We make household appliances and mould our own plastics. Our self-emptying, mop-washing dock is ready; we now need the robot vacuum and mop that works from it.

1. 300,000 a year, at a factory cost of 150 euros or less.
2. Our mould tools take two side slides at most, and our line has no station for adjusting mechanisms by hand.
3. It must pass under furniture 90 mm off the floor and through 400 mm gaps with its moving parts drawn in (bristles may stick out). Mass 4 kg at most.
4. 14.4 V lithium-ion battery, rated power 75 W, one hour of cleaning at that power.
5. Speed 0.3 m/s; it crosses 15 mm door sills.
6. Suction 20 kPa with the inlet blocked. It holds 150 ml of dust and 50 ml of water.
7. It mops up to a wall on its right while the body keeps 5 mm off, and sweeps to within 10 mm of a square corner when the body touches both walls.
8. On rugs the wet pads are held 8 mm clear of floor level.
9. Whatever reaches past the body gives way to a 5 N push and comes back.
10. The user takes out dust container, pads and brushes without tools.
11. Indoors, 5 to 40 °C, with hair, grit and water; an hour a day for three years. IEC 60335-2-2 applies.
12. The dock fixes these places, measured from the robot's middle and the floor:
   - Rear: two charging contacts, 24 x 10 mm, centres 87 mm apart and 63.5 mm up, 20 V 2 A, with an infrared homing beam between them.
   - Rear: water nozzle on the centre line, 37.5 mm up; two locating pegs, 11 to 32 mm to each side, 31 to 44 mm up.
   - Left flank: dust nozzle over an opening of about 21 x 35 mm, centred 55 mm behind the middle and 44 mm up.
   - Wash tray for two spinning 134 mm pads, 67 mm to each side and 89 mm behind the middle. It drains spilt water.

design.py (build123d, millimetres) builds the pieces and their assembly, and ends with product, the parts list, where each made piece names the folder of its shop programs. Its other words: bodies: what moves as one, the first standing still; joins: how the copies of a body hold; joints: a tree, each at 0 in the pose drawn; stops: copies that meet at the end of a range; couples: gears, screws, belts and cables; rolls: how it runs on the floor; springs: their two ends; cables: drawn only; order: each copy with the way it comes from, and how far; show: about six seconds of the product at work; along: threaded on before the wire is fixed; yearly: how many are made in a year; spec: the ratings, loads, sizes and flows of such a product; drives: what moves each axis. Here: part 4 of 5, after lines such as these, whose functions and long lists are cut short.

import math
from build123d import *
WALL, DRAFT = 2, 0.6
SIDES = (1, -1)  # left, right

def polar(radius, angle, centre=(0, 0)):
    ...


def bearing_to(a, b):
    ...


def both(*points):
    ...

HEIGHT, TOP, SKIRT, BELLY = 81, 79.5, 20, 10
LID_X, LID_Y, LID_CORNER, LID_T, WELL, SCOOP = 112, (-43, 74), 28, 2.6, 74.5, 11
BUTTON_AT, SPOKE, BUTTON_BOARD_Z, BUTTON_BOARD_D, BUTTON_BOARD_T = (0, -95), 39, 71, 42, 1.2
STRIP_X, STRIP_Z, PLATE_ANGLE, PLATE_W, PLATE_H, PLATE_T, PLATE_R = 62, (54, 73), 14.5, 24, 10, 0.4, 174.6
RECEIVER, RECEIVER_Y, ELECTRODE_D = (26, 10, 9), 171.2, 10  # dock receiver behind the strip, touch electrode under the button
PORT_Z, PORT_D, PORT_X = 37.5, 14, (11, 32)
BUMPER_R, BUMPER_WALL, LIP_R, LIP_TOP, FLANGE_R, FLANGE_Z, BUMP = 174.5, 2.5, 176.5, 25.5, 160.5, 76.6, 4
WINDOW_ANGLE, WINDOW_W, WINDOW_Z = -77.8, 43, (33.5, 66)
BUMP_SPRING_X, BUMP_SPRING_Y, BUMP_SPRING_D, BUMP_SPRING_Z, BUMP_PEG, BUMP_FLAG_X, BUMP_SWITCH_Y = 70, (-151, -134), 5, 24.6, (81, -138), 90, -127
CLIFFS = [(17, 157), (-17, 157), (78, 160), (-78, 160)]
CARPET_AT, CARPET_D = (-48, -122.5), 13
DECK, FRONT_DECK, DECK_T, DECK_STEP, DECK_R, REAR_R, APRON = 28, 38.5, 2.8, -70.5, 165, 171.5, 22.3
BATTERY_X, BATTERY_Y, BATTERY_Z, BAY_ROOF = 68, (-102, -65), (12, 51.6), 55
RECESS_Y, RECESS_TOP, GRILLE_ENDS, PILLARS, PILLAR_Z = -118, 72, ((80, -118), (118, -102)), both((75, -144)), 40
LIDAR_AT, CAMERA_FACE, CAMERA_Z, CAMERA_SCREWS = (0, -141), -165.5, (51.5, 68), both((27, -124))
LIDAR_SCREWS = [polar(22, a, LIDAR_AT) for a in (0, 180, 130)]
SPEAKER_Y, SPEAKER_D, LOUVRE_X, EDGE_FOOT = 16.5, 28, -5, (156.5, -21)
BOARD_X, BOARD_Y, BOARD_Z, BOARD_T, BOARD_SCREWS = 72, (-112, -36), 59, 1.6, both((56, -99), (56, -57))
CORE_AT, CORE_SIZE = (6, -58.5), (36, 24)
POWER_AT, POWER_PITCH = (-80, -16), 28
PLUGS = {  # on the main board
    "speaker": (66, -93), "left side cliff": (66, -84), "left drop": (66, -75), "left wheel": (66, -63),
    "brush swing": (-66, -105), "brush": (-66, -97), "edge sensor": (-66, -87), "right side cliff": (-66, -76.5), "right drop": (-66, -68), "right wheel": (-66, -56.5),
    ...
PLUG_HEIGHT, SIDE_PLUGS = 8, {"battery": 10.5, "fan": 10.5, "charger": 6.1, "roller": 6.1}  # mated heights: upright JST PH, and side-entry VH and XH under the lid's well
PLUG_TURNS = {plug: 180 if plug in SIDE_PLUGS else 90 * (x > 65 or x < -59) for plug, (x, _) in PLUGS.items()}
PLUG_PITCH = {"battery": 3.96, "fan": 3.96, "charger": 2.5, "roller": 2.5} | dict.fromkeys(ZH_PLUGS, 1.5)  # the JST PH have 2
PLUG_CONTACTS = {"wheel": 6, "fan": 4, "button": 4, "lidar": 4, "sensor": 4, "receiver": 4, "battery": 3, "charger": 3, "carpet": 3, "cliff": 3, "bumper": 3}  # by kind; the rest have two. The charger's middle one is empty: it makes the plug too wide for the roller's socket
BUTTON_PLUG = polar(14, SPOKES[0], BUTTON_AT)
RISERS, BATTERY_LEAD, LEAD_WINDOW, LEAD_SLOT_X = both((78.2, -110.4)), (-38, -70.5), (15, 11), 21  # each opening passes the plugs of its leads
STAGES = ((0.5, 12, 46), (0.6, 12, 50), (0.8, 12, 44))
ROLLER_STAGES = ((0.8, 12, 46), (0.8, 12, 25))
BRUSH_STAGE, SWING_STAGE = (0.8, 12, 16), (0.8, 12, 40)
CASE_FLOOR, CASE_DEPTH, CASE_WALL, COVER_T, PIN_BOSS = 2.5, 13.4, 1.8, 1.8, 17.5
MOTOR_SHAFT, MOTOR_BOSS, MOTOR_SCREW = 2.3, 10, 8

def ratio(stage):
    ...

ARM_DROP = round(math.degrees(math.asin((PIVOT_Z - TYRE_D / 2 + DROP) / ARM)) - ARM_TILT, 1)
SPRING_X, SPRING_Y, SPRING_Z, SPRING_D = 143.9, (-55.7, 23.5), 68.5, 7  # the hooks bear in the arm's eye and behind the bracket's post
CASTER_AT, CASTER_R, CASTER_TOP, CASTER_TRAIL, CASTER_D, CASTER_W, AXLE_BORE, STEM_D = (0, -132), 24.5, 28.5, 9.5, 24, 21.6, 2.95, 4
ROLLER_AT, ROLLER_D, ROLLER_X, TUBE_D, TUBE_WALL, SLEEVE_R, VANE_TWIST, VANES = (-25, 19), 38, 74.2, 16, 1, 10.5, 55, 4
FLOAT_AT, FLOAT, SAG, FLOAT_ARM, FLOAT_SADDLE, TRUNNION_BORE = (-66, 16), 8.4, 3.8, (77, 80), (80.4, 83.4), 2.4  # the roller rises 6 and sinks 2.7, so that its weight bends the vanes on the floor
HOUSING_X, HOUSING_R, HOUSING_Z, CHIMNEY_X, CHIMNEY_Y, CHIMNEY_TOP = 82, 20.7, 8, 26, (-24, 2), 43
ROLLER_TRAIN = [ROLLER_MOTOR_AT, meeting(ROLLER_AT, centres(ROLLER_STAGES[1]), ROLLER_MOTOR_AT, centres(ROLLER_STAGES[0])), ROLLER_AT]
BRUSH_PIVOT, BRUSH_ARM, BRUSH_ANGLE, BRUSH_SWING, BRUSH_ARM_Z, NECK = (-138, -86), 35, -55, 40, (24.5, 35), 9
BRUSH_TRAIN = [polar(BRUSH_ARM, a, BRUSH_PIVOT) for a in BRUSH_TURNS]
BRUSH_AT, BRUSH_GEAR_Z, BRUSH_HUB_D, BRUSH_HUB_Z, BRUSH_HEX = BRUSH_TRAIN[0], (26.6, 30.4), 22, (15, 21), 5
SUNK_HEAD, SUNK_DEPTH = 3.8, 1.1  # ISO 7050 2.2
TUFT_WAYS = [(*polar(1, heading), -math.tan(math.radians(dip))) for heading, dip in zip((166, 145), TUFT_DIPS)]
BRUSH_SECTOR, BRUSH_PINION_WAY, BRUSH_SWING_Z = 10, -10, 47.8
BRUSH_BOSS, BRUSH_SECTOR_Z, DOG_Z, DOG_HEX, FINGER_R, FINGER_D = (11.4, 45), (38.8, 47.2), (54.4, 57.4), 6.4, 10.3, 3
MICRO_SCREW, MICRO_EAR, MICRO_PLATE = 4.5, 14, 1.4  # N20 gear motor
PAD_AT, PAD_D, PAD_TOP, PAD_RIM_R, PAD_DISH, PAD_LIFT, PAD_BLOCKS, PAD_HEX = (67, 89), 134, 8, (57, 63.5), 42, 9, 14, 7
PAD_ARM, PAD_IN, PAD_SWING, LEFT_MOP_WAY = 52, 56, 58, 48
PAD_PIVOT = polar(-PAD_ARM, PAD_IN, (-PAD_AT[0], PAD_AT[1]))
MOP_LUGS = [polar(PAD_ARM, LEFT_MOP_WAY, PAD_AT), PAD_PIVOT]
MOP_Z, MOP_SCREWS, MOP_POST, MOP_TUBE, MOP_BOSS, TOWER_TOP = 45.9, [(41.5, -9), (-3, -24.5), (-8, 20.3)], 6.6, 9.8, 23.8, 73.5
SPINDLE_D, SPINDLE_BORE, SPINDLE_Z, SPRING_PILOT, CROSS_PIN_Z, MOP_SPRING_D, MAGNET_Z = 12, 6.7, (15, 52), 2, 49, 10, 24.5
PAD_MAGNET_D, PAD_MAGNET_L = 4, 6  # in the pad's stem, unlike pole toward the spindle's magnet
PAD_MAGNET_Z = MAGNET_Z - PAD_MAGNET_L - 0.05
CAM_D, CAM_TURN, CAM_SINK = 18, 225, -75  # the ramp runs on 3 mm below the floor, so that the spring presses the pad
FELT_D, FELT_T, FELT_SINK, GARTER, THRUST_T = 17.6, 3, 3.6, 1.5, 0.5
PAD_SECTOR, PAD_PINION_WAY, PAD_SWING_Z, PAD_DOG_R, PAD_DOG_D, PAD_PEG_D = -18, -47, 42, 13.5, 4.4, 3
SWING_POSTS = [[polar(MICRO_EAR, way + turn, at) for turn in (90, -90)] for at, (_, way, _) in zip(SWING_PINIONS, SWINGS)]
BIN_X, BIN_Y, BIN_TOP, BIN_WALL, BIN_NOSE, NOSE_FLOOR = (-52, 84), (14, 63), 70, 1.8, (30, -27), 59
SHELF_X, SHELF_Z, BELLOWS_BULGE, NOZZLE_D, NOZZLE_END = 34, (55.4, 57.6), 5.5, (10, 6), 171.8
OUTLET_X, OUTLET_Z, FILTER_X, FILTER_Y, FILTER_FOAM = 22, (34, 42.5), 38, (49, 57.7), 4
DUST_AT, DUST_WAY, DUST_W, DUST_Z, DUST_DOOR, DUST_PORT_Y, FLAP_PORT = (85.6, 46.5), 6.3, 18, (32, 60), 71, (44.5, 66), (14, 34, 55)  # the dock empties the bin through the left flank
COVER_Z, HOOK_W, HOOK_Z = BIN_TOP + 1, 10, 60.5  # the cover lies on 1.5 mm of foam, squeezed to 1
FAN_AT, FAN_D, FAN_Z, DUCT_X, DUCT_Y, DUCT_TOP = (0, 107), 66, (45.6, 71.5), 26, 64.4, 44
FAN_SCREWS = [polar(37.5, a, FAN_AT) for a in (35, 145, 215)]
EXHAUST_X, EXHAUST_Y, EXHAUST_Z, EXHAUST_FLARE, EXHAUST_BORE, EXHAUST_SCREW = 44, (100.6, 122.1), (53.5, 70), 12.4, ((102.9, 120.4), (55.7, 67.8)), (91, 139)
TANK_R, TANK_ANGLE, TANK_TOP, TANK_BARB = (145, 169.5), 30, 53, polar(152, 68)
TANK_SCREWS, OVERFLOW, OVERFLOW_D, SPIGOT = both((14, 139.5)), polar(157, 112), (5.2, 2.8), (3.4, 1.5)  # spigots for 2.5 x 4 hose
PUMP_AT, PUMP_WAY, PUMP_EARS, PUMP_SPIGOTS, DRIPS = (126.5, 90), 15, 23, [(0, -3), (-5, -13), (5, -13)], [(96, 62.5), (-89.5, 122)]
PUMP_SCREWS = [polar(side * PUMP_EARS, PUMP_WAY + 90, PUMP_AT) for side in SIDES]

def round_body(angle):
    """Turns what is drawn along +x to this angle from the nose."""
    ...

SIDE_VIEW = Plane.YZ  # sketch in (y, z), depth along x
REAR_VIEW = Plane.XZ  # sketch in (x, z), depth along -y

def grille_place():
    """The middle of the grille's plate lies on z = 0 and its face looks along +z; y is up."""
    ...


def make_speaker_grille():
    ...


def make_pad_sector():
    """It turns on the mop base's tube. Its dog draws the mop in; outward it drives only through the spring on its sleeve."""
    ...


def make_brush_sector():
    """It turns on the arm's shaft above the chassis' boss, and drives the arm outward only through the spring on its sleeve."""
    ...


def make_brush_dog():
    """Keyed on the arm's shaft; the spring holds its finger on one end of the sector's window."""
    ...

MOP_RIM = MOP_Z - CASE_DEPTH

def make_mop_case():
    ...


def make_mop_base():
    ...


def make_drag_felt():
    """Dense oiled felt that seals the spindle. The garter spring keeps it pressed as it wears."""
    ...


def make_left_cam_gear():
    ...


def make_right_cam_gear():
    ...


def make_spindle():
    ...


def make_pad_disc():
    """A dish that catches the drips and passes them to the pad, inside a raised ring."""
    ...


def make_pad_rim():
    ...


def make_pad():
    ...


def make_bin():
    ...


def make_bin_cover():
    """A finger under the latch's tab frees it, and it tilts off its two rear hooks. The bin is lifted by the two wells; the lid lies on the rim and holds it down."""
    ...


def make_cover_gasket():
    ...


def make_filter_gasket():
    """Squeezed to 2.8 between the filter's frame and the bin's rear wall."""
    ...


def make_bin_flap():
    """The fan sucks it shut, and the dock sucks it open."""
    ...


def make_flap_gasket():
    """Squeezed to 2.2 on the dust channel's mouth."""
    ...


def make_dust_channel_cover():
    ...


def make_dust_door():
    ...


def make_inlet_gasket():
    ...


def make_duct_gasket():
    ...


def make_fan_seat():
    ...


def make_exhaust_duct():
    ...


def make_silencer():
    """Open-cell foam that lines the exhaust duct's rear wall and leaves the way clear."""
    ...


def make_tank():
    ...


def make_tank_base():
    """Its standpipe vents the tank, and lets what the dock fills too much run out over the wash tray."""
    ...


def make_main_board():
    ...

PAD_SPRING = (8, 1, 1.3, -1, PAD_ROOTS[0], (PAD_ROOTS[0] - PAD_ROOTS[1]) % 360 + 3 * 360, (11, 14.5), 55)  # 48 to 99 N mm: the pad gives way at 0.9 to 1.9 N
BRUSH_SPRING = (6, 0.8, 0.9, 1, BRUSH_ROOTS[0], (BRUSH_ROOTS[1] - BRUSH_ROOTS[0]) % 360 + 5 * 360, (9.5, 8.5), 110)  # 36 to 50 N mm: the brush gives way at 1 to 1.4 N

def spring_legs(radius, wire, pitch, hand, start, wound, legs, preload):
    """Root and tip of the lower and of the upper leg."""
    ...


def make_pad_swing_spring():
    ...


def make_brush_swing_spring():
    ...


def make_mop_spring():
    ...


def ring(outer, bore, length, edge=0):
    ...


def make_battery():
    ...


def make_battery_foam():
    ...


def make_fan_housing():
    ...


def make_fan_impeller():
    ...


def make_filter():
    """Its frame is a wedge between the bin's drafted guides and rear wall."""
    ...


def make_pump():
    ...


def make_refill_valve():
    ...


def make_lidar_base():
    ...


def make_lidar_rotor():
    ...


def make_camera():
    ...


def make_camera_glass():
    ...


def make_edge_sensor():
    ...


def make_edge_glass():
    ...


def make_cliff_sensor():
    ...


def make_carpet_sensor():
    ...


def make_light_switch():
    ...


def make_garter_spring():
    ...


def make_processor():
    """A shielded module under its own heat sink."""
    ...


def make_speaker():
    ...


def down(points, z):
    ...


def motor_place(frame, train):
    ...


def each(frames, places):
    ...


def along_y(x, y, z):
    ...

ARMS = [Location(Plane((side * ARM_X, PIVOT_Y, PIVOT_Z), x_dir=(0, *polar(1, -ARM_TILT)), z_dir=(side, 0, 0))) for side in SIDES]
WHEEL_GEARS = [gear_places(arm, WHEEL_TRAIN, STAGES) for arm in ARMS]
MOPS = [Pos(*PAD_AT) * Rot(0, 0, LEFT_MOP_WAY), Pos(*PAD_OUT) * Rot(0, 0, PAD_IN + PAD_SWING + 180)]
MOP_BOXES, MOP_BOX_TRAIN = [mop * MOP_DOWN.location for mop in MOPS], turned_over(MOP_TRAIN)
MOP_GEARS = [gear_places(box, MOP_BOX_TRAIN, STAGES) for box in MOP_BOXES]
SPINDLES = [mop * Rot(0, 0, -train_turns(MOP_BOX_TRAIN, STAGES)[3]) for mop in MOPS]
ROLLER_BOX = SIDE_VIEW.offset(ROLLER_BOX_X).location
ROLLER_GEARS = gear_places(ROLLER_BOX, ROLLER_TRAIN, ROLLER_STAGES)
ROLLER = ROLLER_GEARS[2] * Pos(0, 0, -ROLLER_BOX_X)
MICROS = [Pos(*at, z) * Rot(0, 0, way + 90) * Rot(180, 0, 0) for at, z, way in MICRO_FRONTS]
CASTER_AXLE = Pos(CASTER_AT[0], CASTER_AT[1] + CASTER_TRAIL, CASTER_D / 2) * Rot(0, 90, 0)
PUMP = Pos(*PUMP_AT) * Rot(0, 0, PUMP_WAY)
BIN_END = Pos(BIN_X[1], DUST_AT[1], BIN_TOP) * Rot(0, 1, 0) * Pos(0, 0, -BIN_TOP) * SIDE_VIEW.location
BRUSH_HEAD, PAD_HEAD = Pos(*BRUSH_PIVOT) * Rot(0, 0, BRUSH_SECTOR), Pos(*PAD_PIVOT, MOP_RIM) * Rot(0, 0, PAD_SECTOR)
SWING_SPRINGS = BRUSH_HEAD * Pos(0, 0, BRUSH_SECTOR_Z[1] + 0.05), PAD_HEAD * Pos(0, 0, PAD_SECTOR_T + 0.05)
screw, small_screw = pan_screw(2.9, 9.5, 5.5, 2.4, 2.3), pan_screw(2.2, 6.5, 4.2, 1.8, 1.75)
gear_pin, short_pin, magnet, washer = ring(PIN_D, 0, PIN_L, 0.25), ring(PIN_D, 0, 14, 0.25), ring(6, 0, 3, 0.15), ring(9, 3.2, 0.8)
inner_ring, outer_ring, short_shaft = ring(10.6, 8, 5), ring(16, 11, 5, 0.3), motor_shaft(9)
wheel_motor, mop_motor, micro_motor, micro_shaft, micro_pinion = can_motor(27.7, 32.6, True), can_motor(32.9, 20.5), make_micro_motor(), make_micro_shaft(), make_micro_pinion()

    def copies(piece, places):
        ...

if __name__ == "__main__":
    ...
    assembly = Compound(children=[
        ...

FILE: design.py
        *copies(small_screw, down(SWING_POSTS[0], BRUSH_SWING_Z) + down(SWING_POSTS[1], PAD_SWING_Z)),  # Swing bracket screw
        BRUSH_HEAD * make_brush_sector(),  # Brush sector-1
        BRUSH_HEAD * make_brush_dog(),  # Brush dog-1
        SWING_SPRINGS[0] * make_brush_swing_spring(),  # Brush swing spring-1
        PAD_HEAD * make_pad_sector(),  # Pad sector-1
        SWING_SPRINGS[1] * make_pad_swing_spring(),  # Pad swing spring-1
        *copies(washer, pivots := [Pos(*BRUSH_PIVOT, DOG_Z[1]), Pos(*MOP_LUGS[0], MOP_Z + CASE_FLOOR), Pos(*PAD_PIVOT, MOP_Z + CASE_FLOOR + 0.3)]),  # Pivot washer
        *copies(screw, each(pivots, [Pos(0, 0, 0.8)])),  # Pivot screw
        # mops
        *copies(make_mop_case(), MOPS),  # Mop case
        *copies(make_mop_base(), MOPS),  # Mop base
        *copies(mop_motor, [motor_place(box, MOP_BOX_TRAIN) for box in MOP_BOXES]),  # Mop motor
        *copies(short_shaft, [motor_place(box, MOP_BOX_TRAIN) for box in MOP_BOXES]),  # Mop motor shaft
        SPINDLES[0] * make_left_cam_gear(),  # Left cam gear-1
        SPINDLES[1] * make_right_cam_gear(),  # Right cam gear-1
        *copies(make_spindle(), SPINDLES),  # Spindle
        *copies(short_pin, each(SPINDLES, [Pos(-5.8, 0, CROSS_PIN_Z) * Rot(0, 90, 0)])),  # Cross pin
        *copies(ring(6, 3.2, 20), each(SPINDLES, [Pos(0, 0, MAGNET_Z + 3)])),  # Magnet spacer
        *copies(make_drag_felt(), each(MOPS, [Pos(0, 0, MOP_RIM - FELT_SINK)])),  # Drag felt
        *copies(make_garter_spring(), each(MOPS, [Pos(0, 0, MOP_RIM - FELT_SINK + FELT_T / 2)])),  # Garter spring
        *copies(ring(11.8, 8.7, THRUST_T), each(MOPS, [Pos(0, 0, SPINDLE_Z[1])])),  # Thrust washer
        *copies(make_mop_spring(), each(MOPS, [Pos(0, 0, SPINDLE_Z[1] + THRUST_T)])),  # Mop spring
        *copies(make_pad_disc(), SPINDLES),  # Pad disc
        *copies(ring(PAD_MAGNET_D, 0, PAD_MAGNET_L, 0.15), each(SPINDLES, [Pos(0, 0, PAD_MAGNET_Z)])),  # Pad magnet
        *copies(make_pad_rim(), SPINDLES),  # Pad rim
        *copies(make_pad(), SPINDLES),  # Pad
        # air and water
        Location() * make_bin(),  # Bin-1
        Location() * make_bin_cover(),  # Bin cover-1
        Pos(0, 0, COVER_Z - 1.5) * make_cover_gasket(),  # Cover gasket-1
        Pos(0, FILTER_Y[1], DECK + BIN_WALL) * Rot(89, 0, 0) * Pos(0, 0, -FILTER_FOAM) * make_filter_gasket(),  # Filter gasket-1
        BIN_END * make_bin_flap(),  # Bin flap-1
        BIN_END * make_flap_gasket(),  # Flap gasket-1
        Location() * make_dust_channel_cover(),  # Dust channel cover-1
        Pos(*DUST_AT) * Rot(0, 0, DUST_WAY) * SIDE_VIEW.offset(DUST_DOOR).location * make_dust_door(),  # Dust door-1
        Location() * make_filter(),  # Filter-1
        Pos(0, 0, SHELF_Z[1]) * make_inlet_gasket(),  # Inlet gasket-1
        REAR_VIEW.offset(-DUCT_Y - 0.1).location * make_duct_gasket(),  # Duct gasket-1
        Pos(0, 0, DUCT_TOP) * make_fan_seat(),  # Fan seat-1
        Location() * make_fan_housing(),  # Fan-1
        Pos(*FAN_AT) * make_fan_impeller(),  # Fan impeller-1
        *copies(screw, down(FAN_SCREWS, FAN_Z[0] + 2)),  # Fan screw
        Location() * make_exhaust_duct(),  # Exhaust duct-1
        Pos(*EXHAUST_SCREW, EXHAUST_Z[0] + WALL) * screw,  # Exhaust screw-1
        Pos(EXHAUST_X, EXHAUST_BORE[0][1]) * Rot(0, 0, EXHAUST_FLARE) * REAR_VIEW.location * make_silencer(),  # Silencer-1
        Location() * make_tank(),  # Tank-1
        Location() * make_tank_base(),  # Tank base-1
        along_y(0, NOZZLE_END, PORT_Z) * make_refill_valve(),  # Refill valve-1
        *copies(screw, down(TANK_SCREWS, DECK + 7.6)),  # Tank screw
        PUMP * make_pump(),  # Pump-1
        *copies(screw, down(PUMP_SCREWS, DECK + 8)),  # Pump screw
        # electrics
        Location() * make_battery(),  # Battery-1
        Pos(0, 0, BAY_ROOF - WALL - 2) * make_battery_foam(),  # Battery foam-1
        Pos(0, 0, BOARD_Z) * make_main_board(),  # Main board-1
        Pos(*CORE_AT, BOARD_Z + BOARD_T) * make_processor(),  # Processor-1
        *copies(small_screw, down(BOARD_SCREWS, BOARD_Z + BOARD_T)),  # Board screw
        Location() * make_lidar_base(),  # Lidar base-1
        Pos(*LIDAR_AT) * make_lidar_rotor(),  # Lidar rotor-1
        Location() * make_camera(),  # Camera-1
        Location() * make_camera_glass(),  # Camera glass-1
        round_body(WINDOW_ANGLE) * make_edge_sensor(),  # Edge sensor-1
        round_body(WINDOW_ANGLE) * make_edge_glass(),  # Edge glass-1
        *copies(small_screw, down(LIDAR_SCREWS, FRONT_DECK + 1.4) + down(CAMERA_SCREWS, 60) + each([round_body(WINDOW_ANGLE)], down([EDGE_FOOT], DECK + 1.6))),  # Sensor screw
        *copies(make_cliff_sensor(), [round_body(a) * Pos(r, 0) for a, r in CLIFFS]),  # Cliff sensor
        Pos(*CARPET_AT) * make_carpet_sensor(),  # Carpet sensor-1
        *copies(make_light_switch(), down(both((BUMP_FLAG_X, BUMP_SWITCH_Y)), 0)),  # Bumper switch
        *copies(ring(2, 0, 32, 0.2), down(PILLARS, PILLAR_Z)),  # Pillar
        grille_place() * make_speaker_grille(),  # Speaker grille-1
        grille_place() * Pos(0, SPEAKER_Y, -0.85) * make_speaker(),  # Speaker-1
    ])


# ---------------------------------------------------------------- product
WHITE, BLACK, BLUE, GREY, NATURAL = "#eef0f4 plastic", "#1d1d20 plastic", "#2f72d6 plastic", "#b4b7bc plastic", "#f1eee2 plastic"
POM = "acetal (POM)"

MADE = {
    ("ABS", WHITE): ["Top cover", "Lid", "Bumper"],
    ("ABS", BLACK): ["Chassis", "Bottom cover", "Long bumper strip", "Short bumper strip", "Speaker grille", "Wheel hub", "Left wheel bracket", "Right wheel bracket", "Roller housing", "Guard", "Swing bracket", "Dust channel cover", "Exhaust duct"],
    ("PA6", "#333438 plastic"): ["Brush arm", "Brush arm cover"],
    ("ABS", "#55575b plastic"): ["Charging strip"],
    ("ABS", GREY): ["Drive plug", "Idle plug"],
    ("ABS", "clear"): ["Bin", "Bin cover"],
    ("PC", "#c4c4c2 plastic"): ["Button plate"],
    ("PC", GREY): ["Pad disc"],
    ("PP", NATURAL): ["Tank", "Tank base"],
    ("PA6", BLACK): ["Caster bowl"],
    ("PA6-GF30", BLACK): ["Wheel case", "Left wheel cover", "Right wheel cover", "Roller case", "Roller cover", "Mop case", "Mop base"],
    (POM, NATURAL): ["Motor pinion", "First gear", "Second gear", "Wheel gear", "Roller pinion", "Roller cluster", "Roller gear", "Brush idler", "Brush gear", "Micro pinion", "Brush sector", "Brush dog", "Pad sector", "Left cam gear", "Right cam gear"],
    (POM, GREY): ["Spindle", "Idle cap"],
    (POM, BLACK): ["Caster roller"],
    ("TPE", "#3a3b3e rubber"): ["Tyre"],
    ("TPU", BLUE): ["Roller vanes", "Brush hub", "Pad rim"],
    ("rubber EPDM", "black rubber"): ["Bellows", "Guard lip", "Fan seat", "Bin flap"],
    ("rubber EPDM", "grey rubber"): ["Dust door"],
    ("foam", "dark grey foam"): ["Inlet gasket", "Duct gasket", "Cover gasket", "Filter gasket", "Flap gasket", "Silencer", "Battery foam", "Touch electrode"],
    ("felt", "grey felt"): ["Drag felt"],
    ("aluminium 6063-T6", "aluminium"): ["Roller tube"],
    ("brass C260", "nickel"): ["Charging plate"],
    ("cold-heading steel C10C", "zinc steel"): ["Caster stem"],
    ("sintered steel", "black paint"): ["Counterweight"],
    ("stainless steel 304", "stainless steel"): ["Mop spring", "Bumper spring"],
    ("spring steel", "steel"): ["Wheel spring", "Pad swing spring", "Brush swing spring"],
    ("FR4", "green"): ["Main board", "Button board"],
}
STANDARD = {
    "TAPPING 2.9x9.5": ["Top screw", "Bottom screw", "Bracket screw", "Pivot screw", "Fan screw", "Exhaust screw", "Pump screw", "Tank screw"], "TAPPING 2.9x19": ["Wheel screw"],
    "TAPPING 2.2x6.5": ["Button screw", "Gearbox screw", "Roller case screw", "Brush arm screw", "Swing bracket screw", "Board screw", "Sensor screw"],
    "ISO7045 M2.5x5": ["Motor screw"], "ISO7045 M1.6x3": ["Micro screw"], "ISO7045 M2x4": ["Switch screw"],  # with a locking patch
    "ISO2338 2.5x18": ["Gear pin"], "ISO2338 2.5x14": ["Roller gear pin", "Cross pin"], "ISO2338 2.5x10": ["Idler pin"], "ISO2338 2x32": ["Pillar"],
    "BEARING 688": ["Bearing inner ring", "Bearing outer ring"], "BEARING 684": ["Idle bearing inner ring", "Idle bearing outer ring"],
    "DIN6799 3.2": ["Caster clip"], "MAGNET 6x3": ["Magnet"], "MAGNET 4x6": ["Pad magnet"],
}


def tapped(d, pitch, x, z0, z1):
    return [{"male": False, "d": d, "pitch": pitch, "from": [side * x, 0, z0], "to": [side * x, 0, z1]} for side in SIDES]


def unit(name, **parts):
    """A bought unit; each part is (material, finish, grams) and its threads, if any."""
    return {part.replace("_", " "): {"bought": name, "material": v[0], "finish": v[1], "grams": v[2], **({"threads": v[3]} if v[3:] else {})} for part, v in parts.items()}


MOTOR_HOLES, MICRO_HOLES = tapped(2.5, 0.45, MOTOR_SCREW, 0, -3.5), tapped(1.6, 0.35, MICRO_SCREW, 0, -2)
PIECES = {name: {"folder": name.lower().replace(" ", "_"), "material": material, "finish": finish} for (material, finish), names in MADE.items() for name in names}
PIECES |= {name: {"bought": size} for size, names in STANDARD.items() for name in names}
for parts in (
    unit("brushed DC motor 365, 12 V, 9500 rpm, 7 mN m, 2 A stall, with magnetic encoder, knurled shaft", Wheel_motor=("steel", "zinc steel", 64, MOTOR_HOLES), Wheel_motor_shaft=("steel", "steel", 0.5)),
    unit("brushed DC motor RS-385, 12 V, 9500 rpm, 9 mN m, 3 A stall, knurled shaft", Roller_motor=("steel", "zinc steel", 75, MOTOR_HOLES), Roller_motor_shaft=("steel", "steel", 0.6)),
    unit("flat brushed DC motor 520, 12 V, 12000 rpm, 5 mN m, 2 A stall, knurled shaft", Mop_motor=("steel", "zinc steel", 52, MOTOR_HOLES), Mop_motor_shaft=("steel", "steel", 0.5)),
    unit("gear motor GM12-N20, 12 V, 300 rpm, 25 mN m, 0.4 A stall", Brush_motor=("steel", "zinc steel", 9.3, MICRO_HOLES), Brush_motor_shaft=("steel", "steel", 0.7)),
    unit("gear motor GM12-N20, 12 V, 30 rpm, 70 mN m, 0.4 A stall", Swing_motor=("steel", "zinc steel", 9.3, MICRO_HOLES), Swing_motor_shaft=("steel", "steel", 0.7)),
    unit("brushless suction fan motor with driver, 14.4 V 55 W, 66000 rpm, 25 kPa", Fan=("PC", BLACK, 150), Fan_impeller=("aluminium", "aluminium", 20)),
    unit("time-of-flight lidar with scan motor, 5 V 1.5 W", Lidar_base=("PC", BLACK, 30), Lidar_rotor=("PC", "#2a2a30 plastic", 15)),
    unit("960p camera and structured-light module, 5 V 1.5 W", Camera=("PC", BLACK, 50), Camera_glass=("glass", "#3c3f46 plastic", 2)),
    unit("line-laser edge sensor, 5 V 0.3 W", Edge_sensor=("PC", BLACK, 12), Edge_glass=("PC", "#2c2f35 plastic", 3)),
    unit("slide switch 30 V 0.5 A", Power_switch=("steel", "zinc steel", 4, tapped(2, 0.4, POWER_PITCH / 2, WELL - WALL, WELL - WALL - 2)), Power_knob=("PA6", "red plastic", 0.3)),
    unit("lithium-ion pack 14.4 V 6400 mAh, 8 x 18650, with protection board, thermistor and 3-pin socket", Battery=("PVC", "#27508f plastic", 420)),
    unit("vision processor module with Wi-Fi and heat sink, 5 V 2.5 W", Processor=("aluminium", "aluminium", 16)),
    unit("peristaltic water pump with two outlets, 12 V 1.5 W", Pump=("PA6", GREY, 45)),
    unit("infrared cliff sensor in a clear case, 3.3 V", Cliff_sensor=("PC", "#35373c plastic", 3)),
    unit("ultrasonic carpet sensor module 300 kHz with driver and echo detector, 3.3 V, analogue output, in a rubber sleeve", Carpet_sensor=("rubber", "black rubber", 4)),
    unit("infrared dock receiver module, two 38 kHz channels, 3.3 V", Dock_receiver=("PC", BLACK, 2)),
    unit("slotted optical switch, 3.3 V", Bumper_switch=("PC", BLACK, 1)),
    unit("subminiature microswitch with simulated-roller lever, 13 x 6, 3 A", Drop_switch=("PBT", BLACK, 0.6)),
    unit("mylar speaker 28 mm, 8 ohm, 1 W", Speaker=("steel", "#303034 paint", 5.5)),
    unit("pleated F9 filter cassette", Filter=("paper", "#f4f4f0 plastic", 12)),
    unit("flanged silicone duckbill valve 6 mm", Refill_valve=("silicone", "grey rubber", 0.2)),
    unit("stainless garter spring 1.5 x 16 bore, 2.7 N of tension as fitted", Garter_spring=("stainless steel", "stainless steel", 0.25)),
    unit("PTFE thrust washer 8.7 x 11.8 x 0.5", Thrust_washer=("PTFE", NATURAL, 0.05)),
    unit("aluminium round spacer M3 x 20, plain, outside 6", Magnet_spacer=("aluminium", "aluminium", 1.1)),  # spreads the felt's heat along the spindle
    unit("steel axle 3 x 32 with one knurled end", Caster_pin=("steel", "steel", 1.8)),
    unit("tufted microfibre mop pad 134 mm with hook-and-loop back", Pad=("fabric", "#d5d6d8 fabric", 22)),
    unit("nylon bristle strip", Bristle_row=("PA6", "#8e9094 plastic", 2)),
    unit("nylon bristle tuft, 47 mm", Long_tuft=("PA6", "#2b2b2d plastic", 0.3)),
    unit("nylon bristle tuft, 39 mm", Short_tuft=("PA6", "#2b2b2d plastic", 0.25)),
    unit("countersunk thread-forming screw ISO 7050 2.2 x 6.5", Waist_screw=("steel", "zinc steel", 0.18, [{"male": True, "d": 2.2, "pitch": -0.8, "from": [0, 0, -SUNK_DEPTH], "to": [0, 0, -6.5]}])),
    unit("large or penny washer ISO7093 M3, 9 x 0.8, zinc steel", Pivot_washer=("steel", "zinc steel", 0.35)),
):
    PIECES |= parts
for name in ("Bristle row", "Long tuft", "Short tuft", "Bellows"):
    PIECES[name]["flexible"] = True
PIECES["Charging plate"]["set"] = True


def n(name, *numbers):
    return [f"{name}-{k}" for k in numbers or (1,)]


def one(*names):
    return [f"{name}-1" for name in names]


def put(names, way, travel=40, **more):
    return {"put": [names] if isinstance(names, str) else names, "from": list(way), "travel": travel, **more}


def first(*names):
    return {"put": list(names)}


def point(place, x=0, y=0, z=0):
    return [round(v, 3) for v in (place * Pos(x, y, z)).position]


def back(way):
    return [-v for v in way]


X, Y, Z = [1, 0, 0], [0, 1, 0], [0, 0, 1]
BELOW = back(Z)
BODIES, JOINS, JOINTS, COUPLES, DRIVES, STOPS, SPRINGS, GROUPS = {"frame": []}, [], [], [], [], [], [], []


def hinge(name, on, at, axis, parts, **more):
    BODIES[name] = parts
    JOINTS.append({"name": name, "type": "hinge", "on": on, "moves": name, "at": list(at), "axis": axis, **more})


def geared(name, on, at, axis, parts, drive, between, rate):
    """A gear on a hinge of its own that turns against the gear of another joint."""
    hinge(name, on, at, axis, parts)
    COUPLES.append({"follows": name, "drive": drive, "ratio": -rate, "between": between})


def join(how, host, *names):
    JOINS.extend([name, host, how] for name in names)


def three_stages(label, k, on, axis, places, output, motor):
    """The gear train of a wheel or a mop, from its output back to the motor; gives the names of the copies to build into its case."""
    pinion, first_gear, second_gear, shaft = f"Motor pinion-{k}", f"First gear-{k}", f"Second gear-{k}", motor.replace("-", " shaft-")
    geared(f"{label} second gear", on, point(places[2]), axis, [second_gear], label, [second_gear, output], ratio(STAGES[2]))
    geared(f"{label} first gear", on, point(places[1]), axis, [first_gear], f"{label} second gear", [first_gear, second_gear], ratio(STAGES[1]))
    geared(f"{label} motor", on, point(places[0]), axis, [pinion, shaft], f"{label} first gear", [pinion, first_gear], ratio(STAGES[0]))
    join("press", shaft, pinion)
    return pinion, first_gear, second_gear, shaft, n("Gear pin", 2 * k - 1, 2 * k), n("Motor screw", 2 * k - 1, 2 * k), n("Gearbox screw", 3 * k - 2, 3 * k - 1, 3 * k)


for k, (side, hand) in enumerate(zip(SIDES, ("left", "right")), 1):
    out, arm, wheel = [side, 0, 0], f"{hand} arm", f"{hand} wheel"
    case, cover, bracket, motor, gear, hub, tyre = f"Wheel case-{k}", f"{hand.title()} wheel cover-1", f"{hand.title()} wheel bracket-1", f"Wheel motor-{k}", f"Wheel gear-{k}", f"Wheel hub-{k}", f"Tyre-{k}"
    rings = [f"Bearing inner ring-{k}", f"Bearing outer ring-{k}"]
    hinge(arm, "frame", point(ARMS[k - 1]), back(X), [case, cover, motor, rings[1]], range=[0, ARM_DROP], lifted=True)
    hinge(wheel, arm, point(WHEEL_GEARS[k - 1][3]), X, [gear, hub, tyre, rings[0], f"Wheel screw-{k}"])
    pinion, first_gear, second_gear, shaft, pins, motor_bolts, box_screws = three_stages(wheel, k, arm, X, WHEEL_GEARS[k - 1], gear, motor)
    BODIES[arm] += pins + motor_bolts + box_screws
    join("press", case, rings[1], *pins)
    join("press", gear, rings[0])
    join("press", hub, tyre)
    join("press", bracket, f"Drop switch-{k}")
    STOPS += [{"joint": arm, "at": 0, "between": [case, bracket]}, {"joint": arm, "at": ARM_DROP, "between": [cover, "Chassis-1"]}]
    SPRINGS.append({"copy": f"Wheel spring-{k}", "from": [arm, [side * SPRING_X, SPRING_Y[0], SPRING_Z]], "to": ["frame", [side * SPRING_X, SPRING_Y[1], SPRING_Z]]})
    DRIVES.append({"joint": wheel, "by": [motor, shaft], "rated": 0.32, "peak": 1.0, "speed": 600})
    GROUPS += [
        {"group": f"{hand} wheel bracket", "steps": [first(bracket), put(f"Drop switch-{k}", BELOW)]},
        {"group": f"{hand} tyre", "steps": [first(hub), put(tyre, out)]},
        {"group": f"{hand} wheel module", "steps": [first(case), put([motor, shaft], back(out)), put(motor_bolts, out), put(pinion, out), put(rings, out), put(pins, out), put(gear, out), put(first_gear, out), put(second_gear, out), put(cover, out), put(box_screws, out), put(f"@{hand} tyre", back(out)), put(f"Wheel screw-{k}", back(out))]},
    ]

hinge("pad swing", "frame", [*PAD_PIVOT, MOP_RIM], BELOW, one("Pad sector"), range=[0, PAD_SWING])
hinge("pad yield", "pad swing", [*PAD_PIVOT, MOP_RIM], BELOW, [], range=[0, PAD_SWING])  # a knock pushes the pad in against the spring
STOPS += [{"joint": "pad swing", "at": 0, "between": one("Pad sector", "Chassis")}, {"joint": "pad yield", "at": 0, "between": ["Pad sector-1", "Mop case-2"]}]
STOPS += [{"joint": joint, "at": PAD_SWING, "between": ["Mop base-2", "Chassis-1"]} for joint in ("pad swing", "pad yield")]
for k, (side, hand, on) in enumerate(zip(SIDES, ("left", "right"), ("frame", "pad yield")), 1):
    spin, lift, at = f"{hand} pad", f"{hand} pad lift", point(MOPS[k - 1], z=MOP_Z)
    case, base, motor, cam, spindle, carrier = f"Mop case-{k}", f"Mop base-{k}", f"Mop motor-{k}", f"{hand.title()} cam gear-1", f"Spindle-{k}", f"Pad disc-{k}"
    hinge(spin, on, at, [0, 0, side], [cam])
    pinion, first_gear, second_gear, shaft, pins, motor_bolts, box_screws = three_stages(spin, k + 2, on, [0, 0, side], MOP_GEARS[k - 1], cam, motor)
    BODIES[on] += [case, base, motor, f"Drag felt-{k}", f"Garter spring-{k}", *pins, *motor_bolts, *box_screws]
    BODIES[lift] = [spindle, carrier, f"Cross pin-{k}", f"Magnet-{k + 4}", f"Magnet spacer-{k}", f"Pad magnet-{k}", f"Thrust washer-{k}", f"Pad rim-{k}", f"Pad-{k}"]
    JOINTS.append({"name": lift, "type": "screw", "on": spin, "moves": lift, "at": at, "axis": [0, 0, side], "pitch": side * PAD_LIFT * 360 / CAM_TURN, "range": [CAM_SINK, CAM_TURN], "lifted": True, **({"after": {"pad swing": PAD_SWING}} if side < 0 else {})})
    STOPS += [{"joint": lift, "at": end, "between": [f"Cross pin-{k}", cam]} for end in (CAM_SINK, CAM_TURN)]
    SPRINGS.append({"copy": f"Mop spring-{k}", "from": [lift, [*at[:2], SPINDLE_Z[1] + THRUST_T]], "to": [on, [*at[:2], TOWER_TOP - WALL]]})
    join("press", case, *pins)
    join("glue", base, f"Drag felt-{k}")  # self-adhesive
    join("clamp", f"Drag felt-{k}", f"Garter spring-{k}")
    join("press", spindle, f"Cross pin-{k}")
    join("magnet", f"Magnet-{k + 4}", f"Pad magnet-{k}")
    join("glue", carrier, f"Pad magnet-{k}")
    join("press", carrier, f"Pad rim-{k}")
    join("glue", carrier, f"Pad-{k}")  # hook tape is glued on the disc, and the pad peels off it
    DRIVES.append({"joint": spin, "by": [motor, shaft], "rated": 0.22, "peak": 0.8, "speed": 1080})  # run backward, it screws the pad up
    pin_way = [b - a for a, b in zip(point(SPINDLES[k - 1]), point(SPINDLES[k - 1], 1))]
    GROUPS += [
        {"group": f"{hand} spindle", "steps": [first(spindle), put(f"Magnet-{k + 4}", Z), put(f"Magnet spacer-{k}", Z), put(cam, Z), put(f"Cross pin-{k}", pin_way), put(f"Thrust washer-{k}", Z)]},
        {"group": f"{hand} mop base", "steps": [first(base), put(f"Drag felt-{k}", Z), put(f"Garter spring-{k}", Z), *([put("Pad sector-1", Z), put("Pad swing spring-1", Z)] if side < 0 else [])]},
        {"group": f"{hand} mop drive", "steps": [first(case), put([motor, shaft], Z), put(motor_bolts, BELOW), put(pinion, BELOW), put(pins, BELOW), put(f"Mop spring-{k}", BELOW, 60), put(f"@{hand} spindle", BELOW, 60), put(first_gear, BELOW), put(second_gear, BELOW), put(f"@{hand} mop base", BELOW), put(box_screws, BELOW)]},
        {"group": f"{hand} mop", "steps": [first(carrier), put(f"Pad magnet-{k}", Z), put(f"Pad rim-{k}", Z), put(f"Pad-{k}", BELOW)]},
    ]

hinge("caster", "frame", [*CASTER_AT, CASTER_TOP], Z, one("Caster bowl", "Caster pin", "Caster stem", "Caster clip"))
hinge("caster roller", "caster", point(CASTER_AXLE), X, one("Caster roller"))
join("press", "Caster bowl-1", "Caster pin-1", "Caster stem-1")
join("snap", "Caster stem-1", "Caster clip-1")

hinge("roller float", "frame", [0, *FLOAT_AT], X, [*one("Roller housing", "Roller case", "Roller cover", "Roller motor", "Roller gear pin", "Idle cap", "Idle bearing outer ring", "Guard", "Guard lip"), "Bearing outer ring-3", *n("Motor screw", 9, 10), *n("Gearbox screw", 13, 14, 15), *n("Roller case screw", 1, 2)], range=[-SAG, FLOAT], holds_by="load", lifted=True)
hinge("roller", "roller float", [0, *ROLLER_AT], X, [*one("Roller gear", "Roller tube", "Roller vanes", "Drive plug", "Idle plug", "Idle bearing inner ring"), "Bearing inner ring-3", *n("Bristle row", 1, 2, 3, 4)])
geared("roller cluster", "roller float", point(ROLLER_GEARS[1]), X, one("Roller cluster"), "roller", one("Roller cluster", "Roller gear"), ratio(ROLLER_STAGES[1]))
geared("roller motor", "roller float", point(ROLLER_GEARS[0]), X, one("Roller pinion", "Roller motor shaft"), "roller cluster", one("Roller pinion", "Roller cluster"), ratio(ROLLER_STAGES[0]))
STOPS += [{"joint": "roller float", "at": -SAG, "between": one("Roller housing", "Bottom cover")}, {"joint": "roller float", "at": FLOAT, "between": one("Roller housing", "Chassis")}]
SPRINGS.append({"copy": "Bellows-1", "from": ["roller float", [0, sum(CHIMNEY_Y) / 2, CHIMNEY_TOP]], "to": ["frame", [0, sum(CHIMNEY_Y) / 2, SHELF_Z[0]]]})  # bonded to the chimney, snapped into the shelf; the fold is squeezed as the roller rises
DRIVES.append({"joint": "roller", "by": one("Roller motor", "Roller motor shaft"), "rated": 0.055, "peak": 0.2, "speed": 7100})
join("press", "Roller case-1", "Bearing outer ring-3", "Roller gear pin-1")
join("press", "Roller gear-1", "Bearing inner ring-3")
join("press", "Roller motor shaft-1", "Roller pinion-1")
join("glue", "Roller tube-1", *one("Drive plug", "Idle plug"))
join("overmould", "Roller tube-1", "Roller vanes-1")
join("glue", "Roller vanes-1", *n("Bristle row", 1, 2, 3, 4))
join("press", "Idle plug-1", "Idle bearing inner ring-1")
join("press", "Idle cap-1", "Idle bearing outer ring-1")
join("snap", "Roller housing-1", "Guard-1")
join("glue", "Guard-1", "Guard lip-1")
join("snap", "Chassis-1", "Bellows-1")

hinge("brush swing", "frame", [*BRUSH_PIVOT, BRUSH_BOSS[1]], BELOW, one("Brush sector"), range=[0, BRUSH_SWING])
hinge("brush yield", "brush swing", [*BRUSH_PIVOT, BRUSH_BOSS[1]], Z, [*one("Brush arm", "Brush arm cover", "Brush motor", "Brush dog", "Pivot washer", "Pivot screw"), *n("Brush arm screw", 1, 2), *n("Waist screw", 1, 2), *n("Micro screw", 1, 2), *n("Idler pin", 1, 2)], range=[0, BRUSH_SWING], after={"brush swing": BRUSH_SWING})
STOPS += [{"joint": joint, "at": end, "between": one("Brush sector", other)} for joint, other in (("brush swing", "Chassis"), ("brush yield", "Brush dog")) for end in (0, BRUSH_SWING)]
for arm, place, sizes in zip(("brush", "pad"), SWING_SPRINGS, (BRUSH_SPRING, PAD_SPRING)):
    lower, upper = [point(place, *tip) for _, tip in spring_legs(*sizes)]
    SPRINGS.append({"copy": f"{arm.title()} swing spring-1", "from": [f"{arm} swing", lower], "to": [f"{arm} yield", upper]})
join("press", "Brush arm-1", *n("Idler pin", 1, 2))
hinge("brush", "brush yield", [*BRUSH_AT, BRUSH_GEAR_Z[0]], Z, one("Brush gear", "Brush hub", "Long tuft", "Short tuft"))
geared("brush idler 1", "brush yield", [*BRUSH_TRAIN[1], BRUSH_GEAR_Z[0]], Z, ["Brush idler-1"], "brush", ["Brush idler-1", "Brush gear-1"], 1)
geared("brush idler 2", "brush yield", [*BRUSH_TRAIN[2], BRUSH_GEAR_Z[0]], Z, ["Brush idler-2"], "brush idler 1", n("Brush idler", 2, 1), 1)
geared("brush motor", "brush yield", [*BRUSH_TRAIN[3], BRUSH_GEAR_Z[0]], Z, one("Micro pinion", "Brush motor shaft"), "brush idler 2", ["Micro pinion-1", "Brush idler-2"], ratio(BRUSH_STAGE))
DRIVES.append({"joint": "brush", "by": one("Brush motor", "Brush motor shaft"), "rated": 0.025, "peak": 0.07, "speed": 1350})
join("press", "Brush motor shaft-1", "Micro pinion-1")
join("press", "Brush gear-1", "Brush hub-1")
join("press", "Brush hub-1", *one("Long tuft", "Short tuft"))  # each is driven in with a wire anchor
for k, (swing, sector_gear) in enumerate((("brush swing", "Brush sector-1"), ("pad swing", "Pad sector-1")), 1):
    motor, shaft, pinion = f"Swing motor-{k}", f"Swing motor shaft-{k}", f"Micro pinion-{k + 1}"
    geared(f"{swing} motor", "frame", point(MICROS[k]), BELOW, [pinion, shaft], swing, [pinion, sector_gear], ratio(SWING_STAGE))
    DRIVES.append({"joint": swing, "by": [motor, shaft], "rated": 0.18, "peak": 0.5, "speed": 54})
    join("press", shaft, pinion)
    GROUPS.append({"group": f"{swing} drive", "steps": [first(f"Swing bracket-{k}"), put([motor, shaft], Z), put(n("Micro screw", 2 * k + 1, 2 * k + 2), BELOW), put(pinion, BELOW)]})

hinge("fan", "frame", [*FAN_AT, FAN_Z[0]], Z, one("Fan impeller"))
hinge("lidar", "frame", [*LIDAR_AT, FRONT_DECK], Z, one("Lidar rotor"))
DRIVES += [{"joint": "fan", "by": one("Fan", "Fan impeller"), "rated": 0.006, "peak": 0.009, "speed": 396000}, {"joint": "lidar", "by": one("Lidar base", "Lidar rotor"), "rated": 0.001, "peak": 0.003, "speed": 2160}]

BODIES |= {"bumper": one("Bumper", "Long bumper strip", "Short bumper strip"), "lid": ["Lid-1", *n("Magnet", 3, 4)], "bin": one("Bin", "Bin cover", "Cover gasket", "Bin flap", "Flap gasket", "Filter", "Filter gasket"), "power knob": one("Power knob")}
JOINTS += [
    {"name": "bumper", "type": "slide", "on": "frame", "moves": "bumper", "at": [0, BUMP_PEG[1], SKIRT], "axis": Y, "range": [0, BUMP]},  # hit off centre, it also turns about the far peg
    {"name": "lid", "type": "slide", "on": "frame", "moves": "lid", "at": [0, 0, WELL], "axis": Z, "range": [0, 80], "loose": True},  # two pairs of magnets hold it with 14 N
    {"name": "bin", "type": "slide", "on": "frame", "moves": "bin", "at": [0, BIN_Y[0], DECK], "axis": Z, "range": [0, 55], "loose": True, "after": {"lid": 80}},
    {"name": "power", "type": "slide", "on": "frame", "moves": "power knob", "at": [*POWER_AT, WELL], "axis": X, "range": [0, 5], "holds_by": one("Power knob", "Power switch")},
]
STOPS += [{"joint": "bumper", "at": 0, "between": one("Long bumper strip", "Bottom cover")}, {"joint": "bumper", "at": BUMP, "between": one("Bumper", "Chassis")}]
STOPS += [{"joint": "power", "at": end, "between": one("Power knob", "Power switch")} for end in (0, 5)]
SPRINGS += [{"copy": f"Bumper spring-{k}", "from": ["bumper", [side * BUMP_SPRING_X, BUMP_SPRING_Y[0], BUMP_SPRING_Z]], "to": ["frame", [side * BUMP_SPRING_X, BUMP_SPRING_Y[1], BUMP_SPRING_Z]]} for k, side in enumerate(SIDES, 1)]
join("weld", "Bumper-1", *one("Long bumper strip", "Short bumper strip"))
join("glue", "Lid-1", *n("Magnet", 3, 4))
join("glue", "Top cover-1", *n("Magnet", 1, 2))
join("weld", "Top cover-1", "Charging strip-1")
join("stake", "Charging strip-1", *n("Charging plate", 1, 2))
join("snap", "Bin-1", "Bin cover-1")
join("glue", "Bin-1", "Bin flap-1", "Flap gasket-1")  # flap and door along their top edges only
join("glue", "Dust channel cover-1", "Dust door-1")
join("weld", "Chassis-1", "Dust channel cover-1")
join("glue", "Exhaust duct-1", "Silencer-1")
join("glue", "Button board-1", "Touch electrode-1")
join("press", "Charging strip-1", "Dock receiver-1")
join("glue", "Bin cover-1", "Cover gasket-1")
join("glue", "Filter-1", "Filter gasket-1")
join("weld", "Tank base-1", "Tank-1")
join("press", "Tank-1", "Refill valve-1")
join("solder", "Main board-1", "Processor-1")
join("glue", "Speaker grille-1", "Speaker-1")
join("press", "Chassis-1", *n("Cliff sensor", 1, 2, 3, 4), *n("Bumper switch", 1, 2), *n("Pillar", 1, 2), "Carpet sensor-1")
join("glue", "Chassis-1", *one("Inlet gasket", "Duct gasket", "Fan seat", "Battery foam"))  # self-adhesive
join("glue", "Chassis-1", "Counterweight-1")

GRILLE_BACK = [a - b for a, b in zip(point(grille_place()), point(grille_place(), z=1))]
ROW_WAYS = [[b - a for a, b in zip(point(ROLLER), point(ROLLER, *polar(1, 90 + 360 * k / VANES)))] for k in range(VANES)]
GROUPS += [
    {"group": "caster", "steps": [first("Caster bowl-1"), put("Caster stem-1", BELOW), put("Caster roller-1", BELOW), put("Caster pin-1", X, 45)]},
    {"group": "brush arm", "steps": [first("Brush arm-1"), put(one("Brush motor", "Brush motor shaft"), Z), put(n("Micro screw", 1, 2), BELOW), put(n("Idler pin", 1, 2), BELOW), *[put(gear, BELOW) for gear in ("Micro pinion-1", "Brush idler-2", "Brush idler-1", "Brush gear-1", "Brush arm cover-1")], put(n("Brush arm screw", 1, 2) + n("Waist screw", 1, 2), BELOW)]},
    {"group": "side brush", "steps": [first("Brush hub-1"), put("Short tuft-1", TUFT_WAYS[1], 6), put("Long tuft-1", TUFT_WAYS[0], 6)]},
    {"group": "roller drive", "steps": [first("Roller case-1"), put(one("Roller motor", "Roller motor shaft"), back(X)), put(n("Motor screw", 9, 10), X), put("Roller pinion-1", X), put(["Bearing inner ring-3", "Bearing outer ring-3"], X), put("Roller gear pin-1", X), put("Roller gear-1", X), put("Roller cluster-1", X), put("Roller cover-1", X), put(n("Gearbox screw", 13, 14, 15), X)]},
    {"group": "roller housing", "steps": [first("Roller housing-1"), put("@roller drive", X, 60), put(n("Roller case screw", 1, 2), X), put("Bellows-1", Z)]},
    {"group": "roller", "steps": [first("Roller tube-1"), put("Roller vanes-1", X, 160), *[put(f"Bristle row-{k}", way, 20) for k, way in enumerate(ROW_WAYS, 1)], put("Drive plug-1", X), put("Idle plug-1", back(X)), put(one("Idle bearing inner ring", "Idle bearing outer ring"), back(X)), put("Idle cap-1", back(X))]},
    {"group": "guard", "steps": [first("Guard-1"), put("Guard lip-1", BELOW)]},
    {"group": "tank", "steps": [first("Tank base-1"), put("Tank-1", Z)]},
    {"group": "exhaust duct", "steps": [first("Exhaust duct-1"), put("Silencer-1", [*polar(1, EXHAUST_FLARE), 0], 90)]},
    {"group": "fan", "steps": [first("Fan-1", "Fan impeller-1"), put("@exhaust duct", X, 10)]},
    {"group": "dust channel cover", "steps": [first("Dust channel cover-1"), put("Dust door-1", X, 20)]},
    {"group": "button board", "steps": [first("Button board-1"), put("Touch electrode-1", Z)]},
    {"group": "speaker", "steps": [first("Speaker grille-1"), put("Speaker-1", GRILLE_BACK)]},
    {"group": "charging strip", "steps": [first("Charging strip-1"), *[put(f"Charging plate-{k}", [*polar(1, 90 - side * PLATE_ANGLE), 0]) for k, side in enumerate(SIDES, 1)], put("Dock receiver-1", back(Y))]},
    {"group": "top cover", "steps": [first("Top cover-1"), put(n("Magnet", 1, 2), Z), {"put": ["@charging strip"], "path": [[0, -16, 0], [0, 0, -70]]}, put("Button plate-1", BELOW), put("@button board", BELOW), put(n("Button screw", 1, 2, 3), BELOW), put(one("Power switch", "Power knob"), BELOW), put(n("Switch screw", 1, 2), Z)]},
    {"group": "main board", "steps": [first("Main board-1"), put("Processor-1", Z)]},
    {"group": "bumper", "steps": [first("Bumper-1"), put(one("Long bumper strip", "Short bumper strip"), BELOW)]},
    {"group": "filter", "steps": [first("Filter-1"), put("Filter gasket-1", Y)]},
    {"group": "bin cover", "steps": [first("Bin cover-1"), put("Cover gasket-1", BELOW)]},
    {"group": "bin", "steps": [first("Bin-1"), put(one("Bin flap", "Flap gasket"), X), put("@filter", Z, 50), put("@bin cover", Z)]},
    {"group": "lid", "steps": [first("Lid-1"), put(n("Magnet", 3, 4), BELOW)]},
]
ABOVE = [
    ["@dust channel cover"], ["@left wheel module"], ["@right wheel module"], ["@left wheel bracket"], ["@right wheel bracket"], n("Bracket screw", *range(1, 7)), n("Wheel spring", 1, 2),
    ["@left mop drive"], ["@right mop drive"], n("Pivot washer", 2, 3), n("Pivot screw", 2, 3), ["@brush swing drive"], ["@pad swing drive"], n("Swing bracket screw", 1, 2, 3, 4),
    ["@tank"], n("Tank screw", 1, 2), ["Pump-1"], n("Pump screw", 1, 2), ["Fan seat-1"], ["@fan"], [*n("Fan screw", 1, 2, 3), "Exhaust screw-1"], ["Duct gasket-1"], ["Inlet gasket-1"],
    one("Lidar base", "Lidar rotor"), n("Sensor screw", 1, 2, 3), one("Camera", "Camera glass"), one("Edge sensor", "Edge glass"), n("Sensor screw", 4, 5, 6), n("Pillar", 1, 2), ["@speaker"],
    ["@main board"], n("Board screw", 1, 2, 3, 4), ["@top cover"],
]
# All that has a lead is in before the main board, and is plugged in while the top is open; the cover's own leads let it be held 100 above its seat.
ORDER = [
    *GROUPS, first("Chassis-1"), put("Counterweight-1", BELOW), put("@caster", BELOW), put("Caster clip-1", back(X), 10), put("@brush arm", BELOW, 60), *[put(name, Z) for name in one("Brush sector", "Brush swing spring", "Brush dog", "Pivot washer", "Pivot screw")],
    put([*n("Cliff sensor", 1, 2, 3, 4), *n("Bumper switch", 1, 2), "Carpet sensor-1"], BELOW), put("@roller housing", BELOW, 70),
    *[put(names, Z, 80) for names in ABOVE], put(n("Top screw", *range(1, 7)), BELOW, 70), put(n("Bumper spring", 1, 2), BELOW), put("@bumper", back(Y), 200),
    put("Battery foam-1", BELOW, 60), put("Battery-1", BELOW, 60), put("Bottom cover-1", BELOW), put(n("Bottom screw", *range(1, 7)), BELOW),
    {"put": ["@roller"], "path": [[-5.2, 0, 0], [0, 0, -50]]}, put("Refill valve-1", Y), *[put(name, BELOW) for name in ("@guard", "@side brush", "@left mop", "@right mop")], put("@bin", Z, 60), put("@lid", Z),
]


def core(d, colour, points, on="frame", moving=0):
    """One wire from a plug; its last points are on a moving body."""
    through = [[on if k >= len(points) - moving else "frame", [round(v, 2) for v in p]] for k, p in enumerate(points)]
    return {"d": d, "finish": f"{colour} rubber", "through": through}


def in_plug(plug, contact):
    """A wire's way from its contact to the back of the mated plug."""
    aside = PLUG_PITCH.get(plug, 2) * (contact - (PLUG_CONTACTS.get(plug.split()[-1], 2) + 1) / 2)
    (x, y), face = polar(aside, PLUG_TURNS[plug], PLUGS[plug]), BOARD_Z + BOARD_T
    if plug in SIDE_PLUGS:
        return [(x, along, face + SIDE_PLUGS[plug] / 2) for along in (y, BOARD_Y[1] + 5)]
    return [(x, y, face + 1), (x, y, face + PLUG_HEIGHT)]


def lead(plug, d, *way, on="frame", moving=1, colour="red", ends=None, contacts=(1, 2)):
    """Two cores side by side from a plug of the main board; at the far end they part to their terminals."""
    line, apart, cores = [PLUGS[plug], *way], [*[d / 2 + 0.1] * (len(way) - 1), d + 0.6], []
    across = [bearing_to(line[k], line[min(k + 2, len(way))]) + 90 for k in range(len(way))]
    left_first = sorted(zip(contacts, (colour, "black")), key=lambda wire: math.dist(in_plug(plug, wire[0])[1][:2], polar(BOARD_X, across[0], way[0])))
    for side, (contact, finish) in zip(SIDES, left_first):
        points = [(*polar(side * gap, angle, at), at[2]) for at, gap, angle in zip(way, apart, across)]
        cores.append(core(d, finish, in_plug(plug, contact) + points + ([ends[side < 0]] if ends else []), on, moving))
    return cores


def tags(motor, x, z):
    return [point(motor, side * x, 0, z) for side in SIDES]


def hose(*way):
    return {"d": 4, "finish": "clear", "through": [["frame", list(way[0]), Z], *[["frame", list(p)] for p in way[1:-1]], ["frame", list(way[-1]), BELOW]]}


def sided(side, *points):
    return [(side * x, y, z) for x, y, z in points]


def to_rear(z):
    """Along the right side of the bin."""
    return [(-58.5, 10, z + 2), (-58.5, 55, z), (-52, 72, z)]

# Rails: pack 14.4 V, held to 75 W, through a slow 10 A fuse, a shunt and a MOSFET that the power switch turns on, and that cuts every drive;
# 20 V 2 A from the dock's plates, through a 3 A fuse, to a stand-alone charger (1.5 A, 16.76 V, with the pack's thermistor);
# 5 V 2 A from a step-down converter that the pack or the dock feeds; 3.3 V 0.5 A from a regulator.
# The controller reads the pack's voltage, and its current on the shunt, and slows the blower above 75 W; at full suction the pack would give 6.6 A.
# On the pack's rail: one DRV8870 bridge (3.6 A peak) for each wheel, each pad, the roller, the side brush and each swing; a MOSFET for the pump; the blower's own
# driver (3.8 A, PWM and tacho wires). The controller reads the current of every bridge but the wheels', and so finds jams and end stops; pads, brush and swings also have a PTC.
# The bridges of the two swings limit at 0.15 A, so that an end stop does not strip their gear motors.
# On 5 V: processor, lidar, camera, edge sensor, amplifier and speaker. On 3.3 V, to inputs of the controller: wheel encoders (in the wheel leads),
# drop, bumper, cliff and carpet sensors, dock receiver, button. Each has the lead of its name.
MOP_TAGS = [tags(motor_place(box, MOP_BOX_TRAIN), 9, -22.5) for box in MOP_BOXES]
MICRO_TAGS = [tags(micro, 4, -25.3) for micro in MICROS]
PUMP_PORTS = [point(PUMP, *at, DECK + 28) for at in PUMP_SPIGOTS]
CABLES = [
    # The loops let the pack out to its plug, and the top cover 100 up from its seat.
    *lead("battery", 1.7, (-38.5, -25, 64.5), (-41, -21.5, 59), (-48, -23, 54), (-60, -30, 52), (-68, -41, 52), (-62, -49, 52), (-48, -48, 52), (-39, -54, 54.5), (-38, -61.5, 56.7), (-38, -67.5, 55.4), (BATTERY_LEAD[0], -72.5, BATTERY_Z[1] - 0.1), contacts=(1, 3)),
    *lead("power switch", 0.8, (-63, -78.5, 72), (-73, -73, 73.6), (-82, -55, 69), (-88, -35, 60), (-95, -12, 54), (-86, 4, 53), (-72, 0, 53), (-70, -12, 54), (-77, -16, 58.5), (*POWER_AT, WELL - WALL - 8)),
    *lead("button", 0.7, (23.5, -84.5, 71), (26, -92, 68), (20, -103, 65), (5, -109, 64.5), (-12, -106, 64.5), (-18, -94, 64.5), (-12, -84, 64.5), (-2, -90, 64.5), (6, -98, 64.5), (12, -90, 64.5), (8, -82, 63), (2, -81, 63), (*BUTTON_PLUG, BUTTON_BOARD_Z - 2), colour="white"),
    *lead("dock receiver", 0.7, (-63, -87.5, 71.6), (-72, -81, 73), (-77, -60, 70.5), (-77, -35, 62), (-67, -10, 59), *to_rear(57), (-38, 98, 60), (-36, 128, 62), (-40, 150, 63), (-24, 156, 63), (-8, 152, 63), (-1, 156, 63.5), (0, RECEIVER_Y - RECEIVER[2], sum(STRIP_Z) / 2), colour="white"),
    core(1.6, "red", [*in_plug("charger", 1), (-64, -14, 65), *to_rear(63), (-38, 100, 65), (-37, 132, 66), (-48, 144, 67), (-55, 151, 67), (-47, 157, 67), (-42.6, 165.2, 67.2)]),
    core(1.6, "black", [*in_plug("charger", 3), (-66, -14, 67), *to_rear(65), (-35, 100, 67), (-28, 138, 67), (15, 148, 67), (36, 154, 67), (42.6, 165.2, 67.2)]),
    *lead("fan", 1.4, (-51, -16, 64), *to_rear(60), (-36, 92, 63.5), (-20.5, 101, 66)),
    *lead("roller", 1.2, (38, -24, 65), (37, -15, 65), (37.5, -7, 58), on="roller float", moving=2, ends=tags(motor_place(ROLLER_BOX, ROLLER_TRAIN), 9, -40)),
    *lead("left pad", 1, (66.5, -41, 71.4), (78, -42, 70.5), (92, -42, 68), (99.5, -30, 66.5), (100.6, -20, 66.5), (100.6, 25, 66.5), (98, 55, 69), (98, 72, 71.2), ends=MOP_TAGS[0][::-1]),
    *lead("pump", 1, (57, -43.5, 71), (70, -45, 70.6), (92, -45, 66), (99.5, -31, 64), (100.6, -20, 64), (100.6, 28, 64), (107, 45, 64.5), (117, 59, 65), (124, 65, 59), (127, 66, 48), point(PUMP, -5, -18.5, DECK + 16)),
    *lead("right pad", 1.1, (-63.5, -63, 72.4), (-72, -57, 72.8), (-78, -42, 66), (-81, -20, 59.5), (-92, 15, 59), (-98, 42, 62), (-112, 48, 68), (-126, 58, 70.8), on="pad yield", moving=3, ends=MOP_TAGS[1]),
    *lead("pad swing", 0.8, (-63, -71, 72), (-71, -66, 73.3), (-74.5, -45, 66), (-73, -20, 61), (-68, 10, 66), (-73, 27, 69), ends=MICRO_TAGS[2][::-1]),
    *lead("brush", 0.8, (-69, -95.5, 71.5), (-78, -90, 72), (-88, -86, 71), (-98, -84, 67), on="brush yield", ends=MICRO_TAGS[0][::-1]),
    *lead("brush swing", 0.8, (-69, -106, 71.5), (-80, -107, 72.5), (-92, -105, 73), (-108, -92, 74.5), ends=MICRO_TAGS[1][::-1]),
    *lead("edge sensor", 0.8, (-69, -86, 71.5), (-80, -80, 71.5), (-110, -67, 70.5), (-143, -66, 69.5), (-150.5, -56, 69), (-154, -44, 67), (-156, -37, 58), colour="white"),
    *lead("carpet", 0.8, (-38, -108.5, 71.5), (-50, -112, 72), (-68, -112.5, 70), (-76, -112, 58), (-76, -112, 38), (-70, -114.5, 30), (-61, -118.8, 27.5), colour="white", ends=[(-53.2, -118.3, 27), (-53.9, -119.7, 27)]),
    *lead("speaker", 0.8, (69, -92, 71.5), (78, -90, 71), (88, -90, 66), (95, -97, 58), (96.8, -104.6, 55)),
    *lead("lidar", 0.8, (32.5, -109, 71.4), (26, -113.5, 68), (LEAD_SLOT_X + 1, -114.6, 58), (LEAD_SLOT_X, -116.5, 49), (LEAD_SLOT_X - 1, -121, 45.5), (17, -126, 43.5), (12, -130, 41.9), colour="white"),
    core(0.5, "orange", [(*PLUGS["camera"], BOARD_Z + BOARD_T + 1), (LEAD_SLOT_X, -112, 62.5), (LEAD_SLOT_X, -118, 65), (LEAD_SLOT_X, -140, 64)]),  # flat cable
    hose((*TANK_BARB, TANK_TOP + 6), (61, 138, 68.5), (72, 131, 72.6), (100, 111, 72.6), (116, 97.5, 72.4), (125, 89.5, 67), PUMP_PORTS[0]),
    hose(PUMP_PORTS[1], (121, 73, 65.5), (111, 66, 69), (100, 62.6, 64), (*DRIPS[0], 52), (*DRIPS[0], DECK + 7)),
    hose(PUMP_PORTS[2], (134, 83, 67), (128, 96, 72.4), (108, 116, 72.5), (85, 137, 72.4), (66, 150, 68), (35, 155, 59), (0, 156, 56.5), (-40, 150, 57.5), (-77, 135, 58), (-88, 124, 49), (*DRIPS[1], DECK + 7)),
]
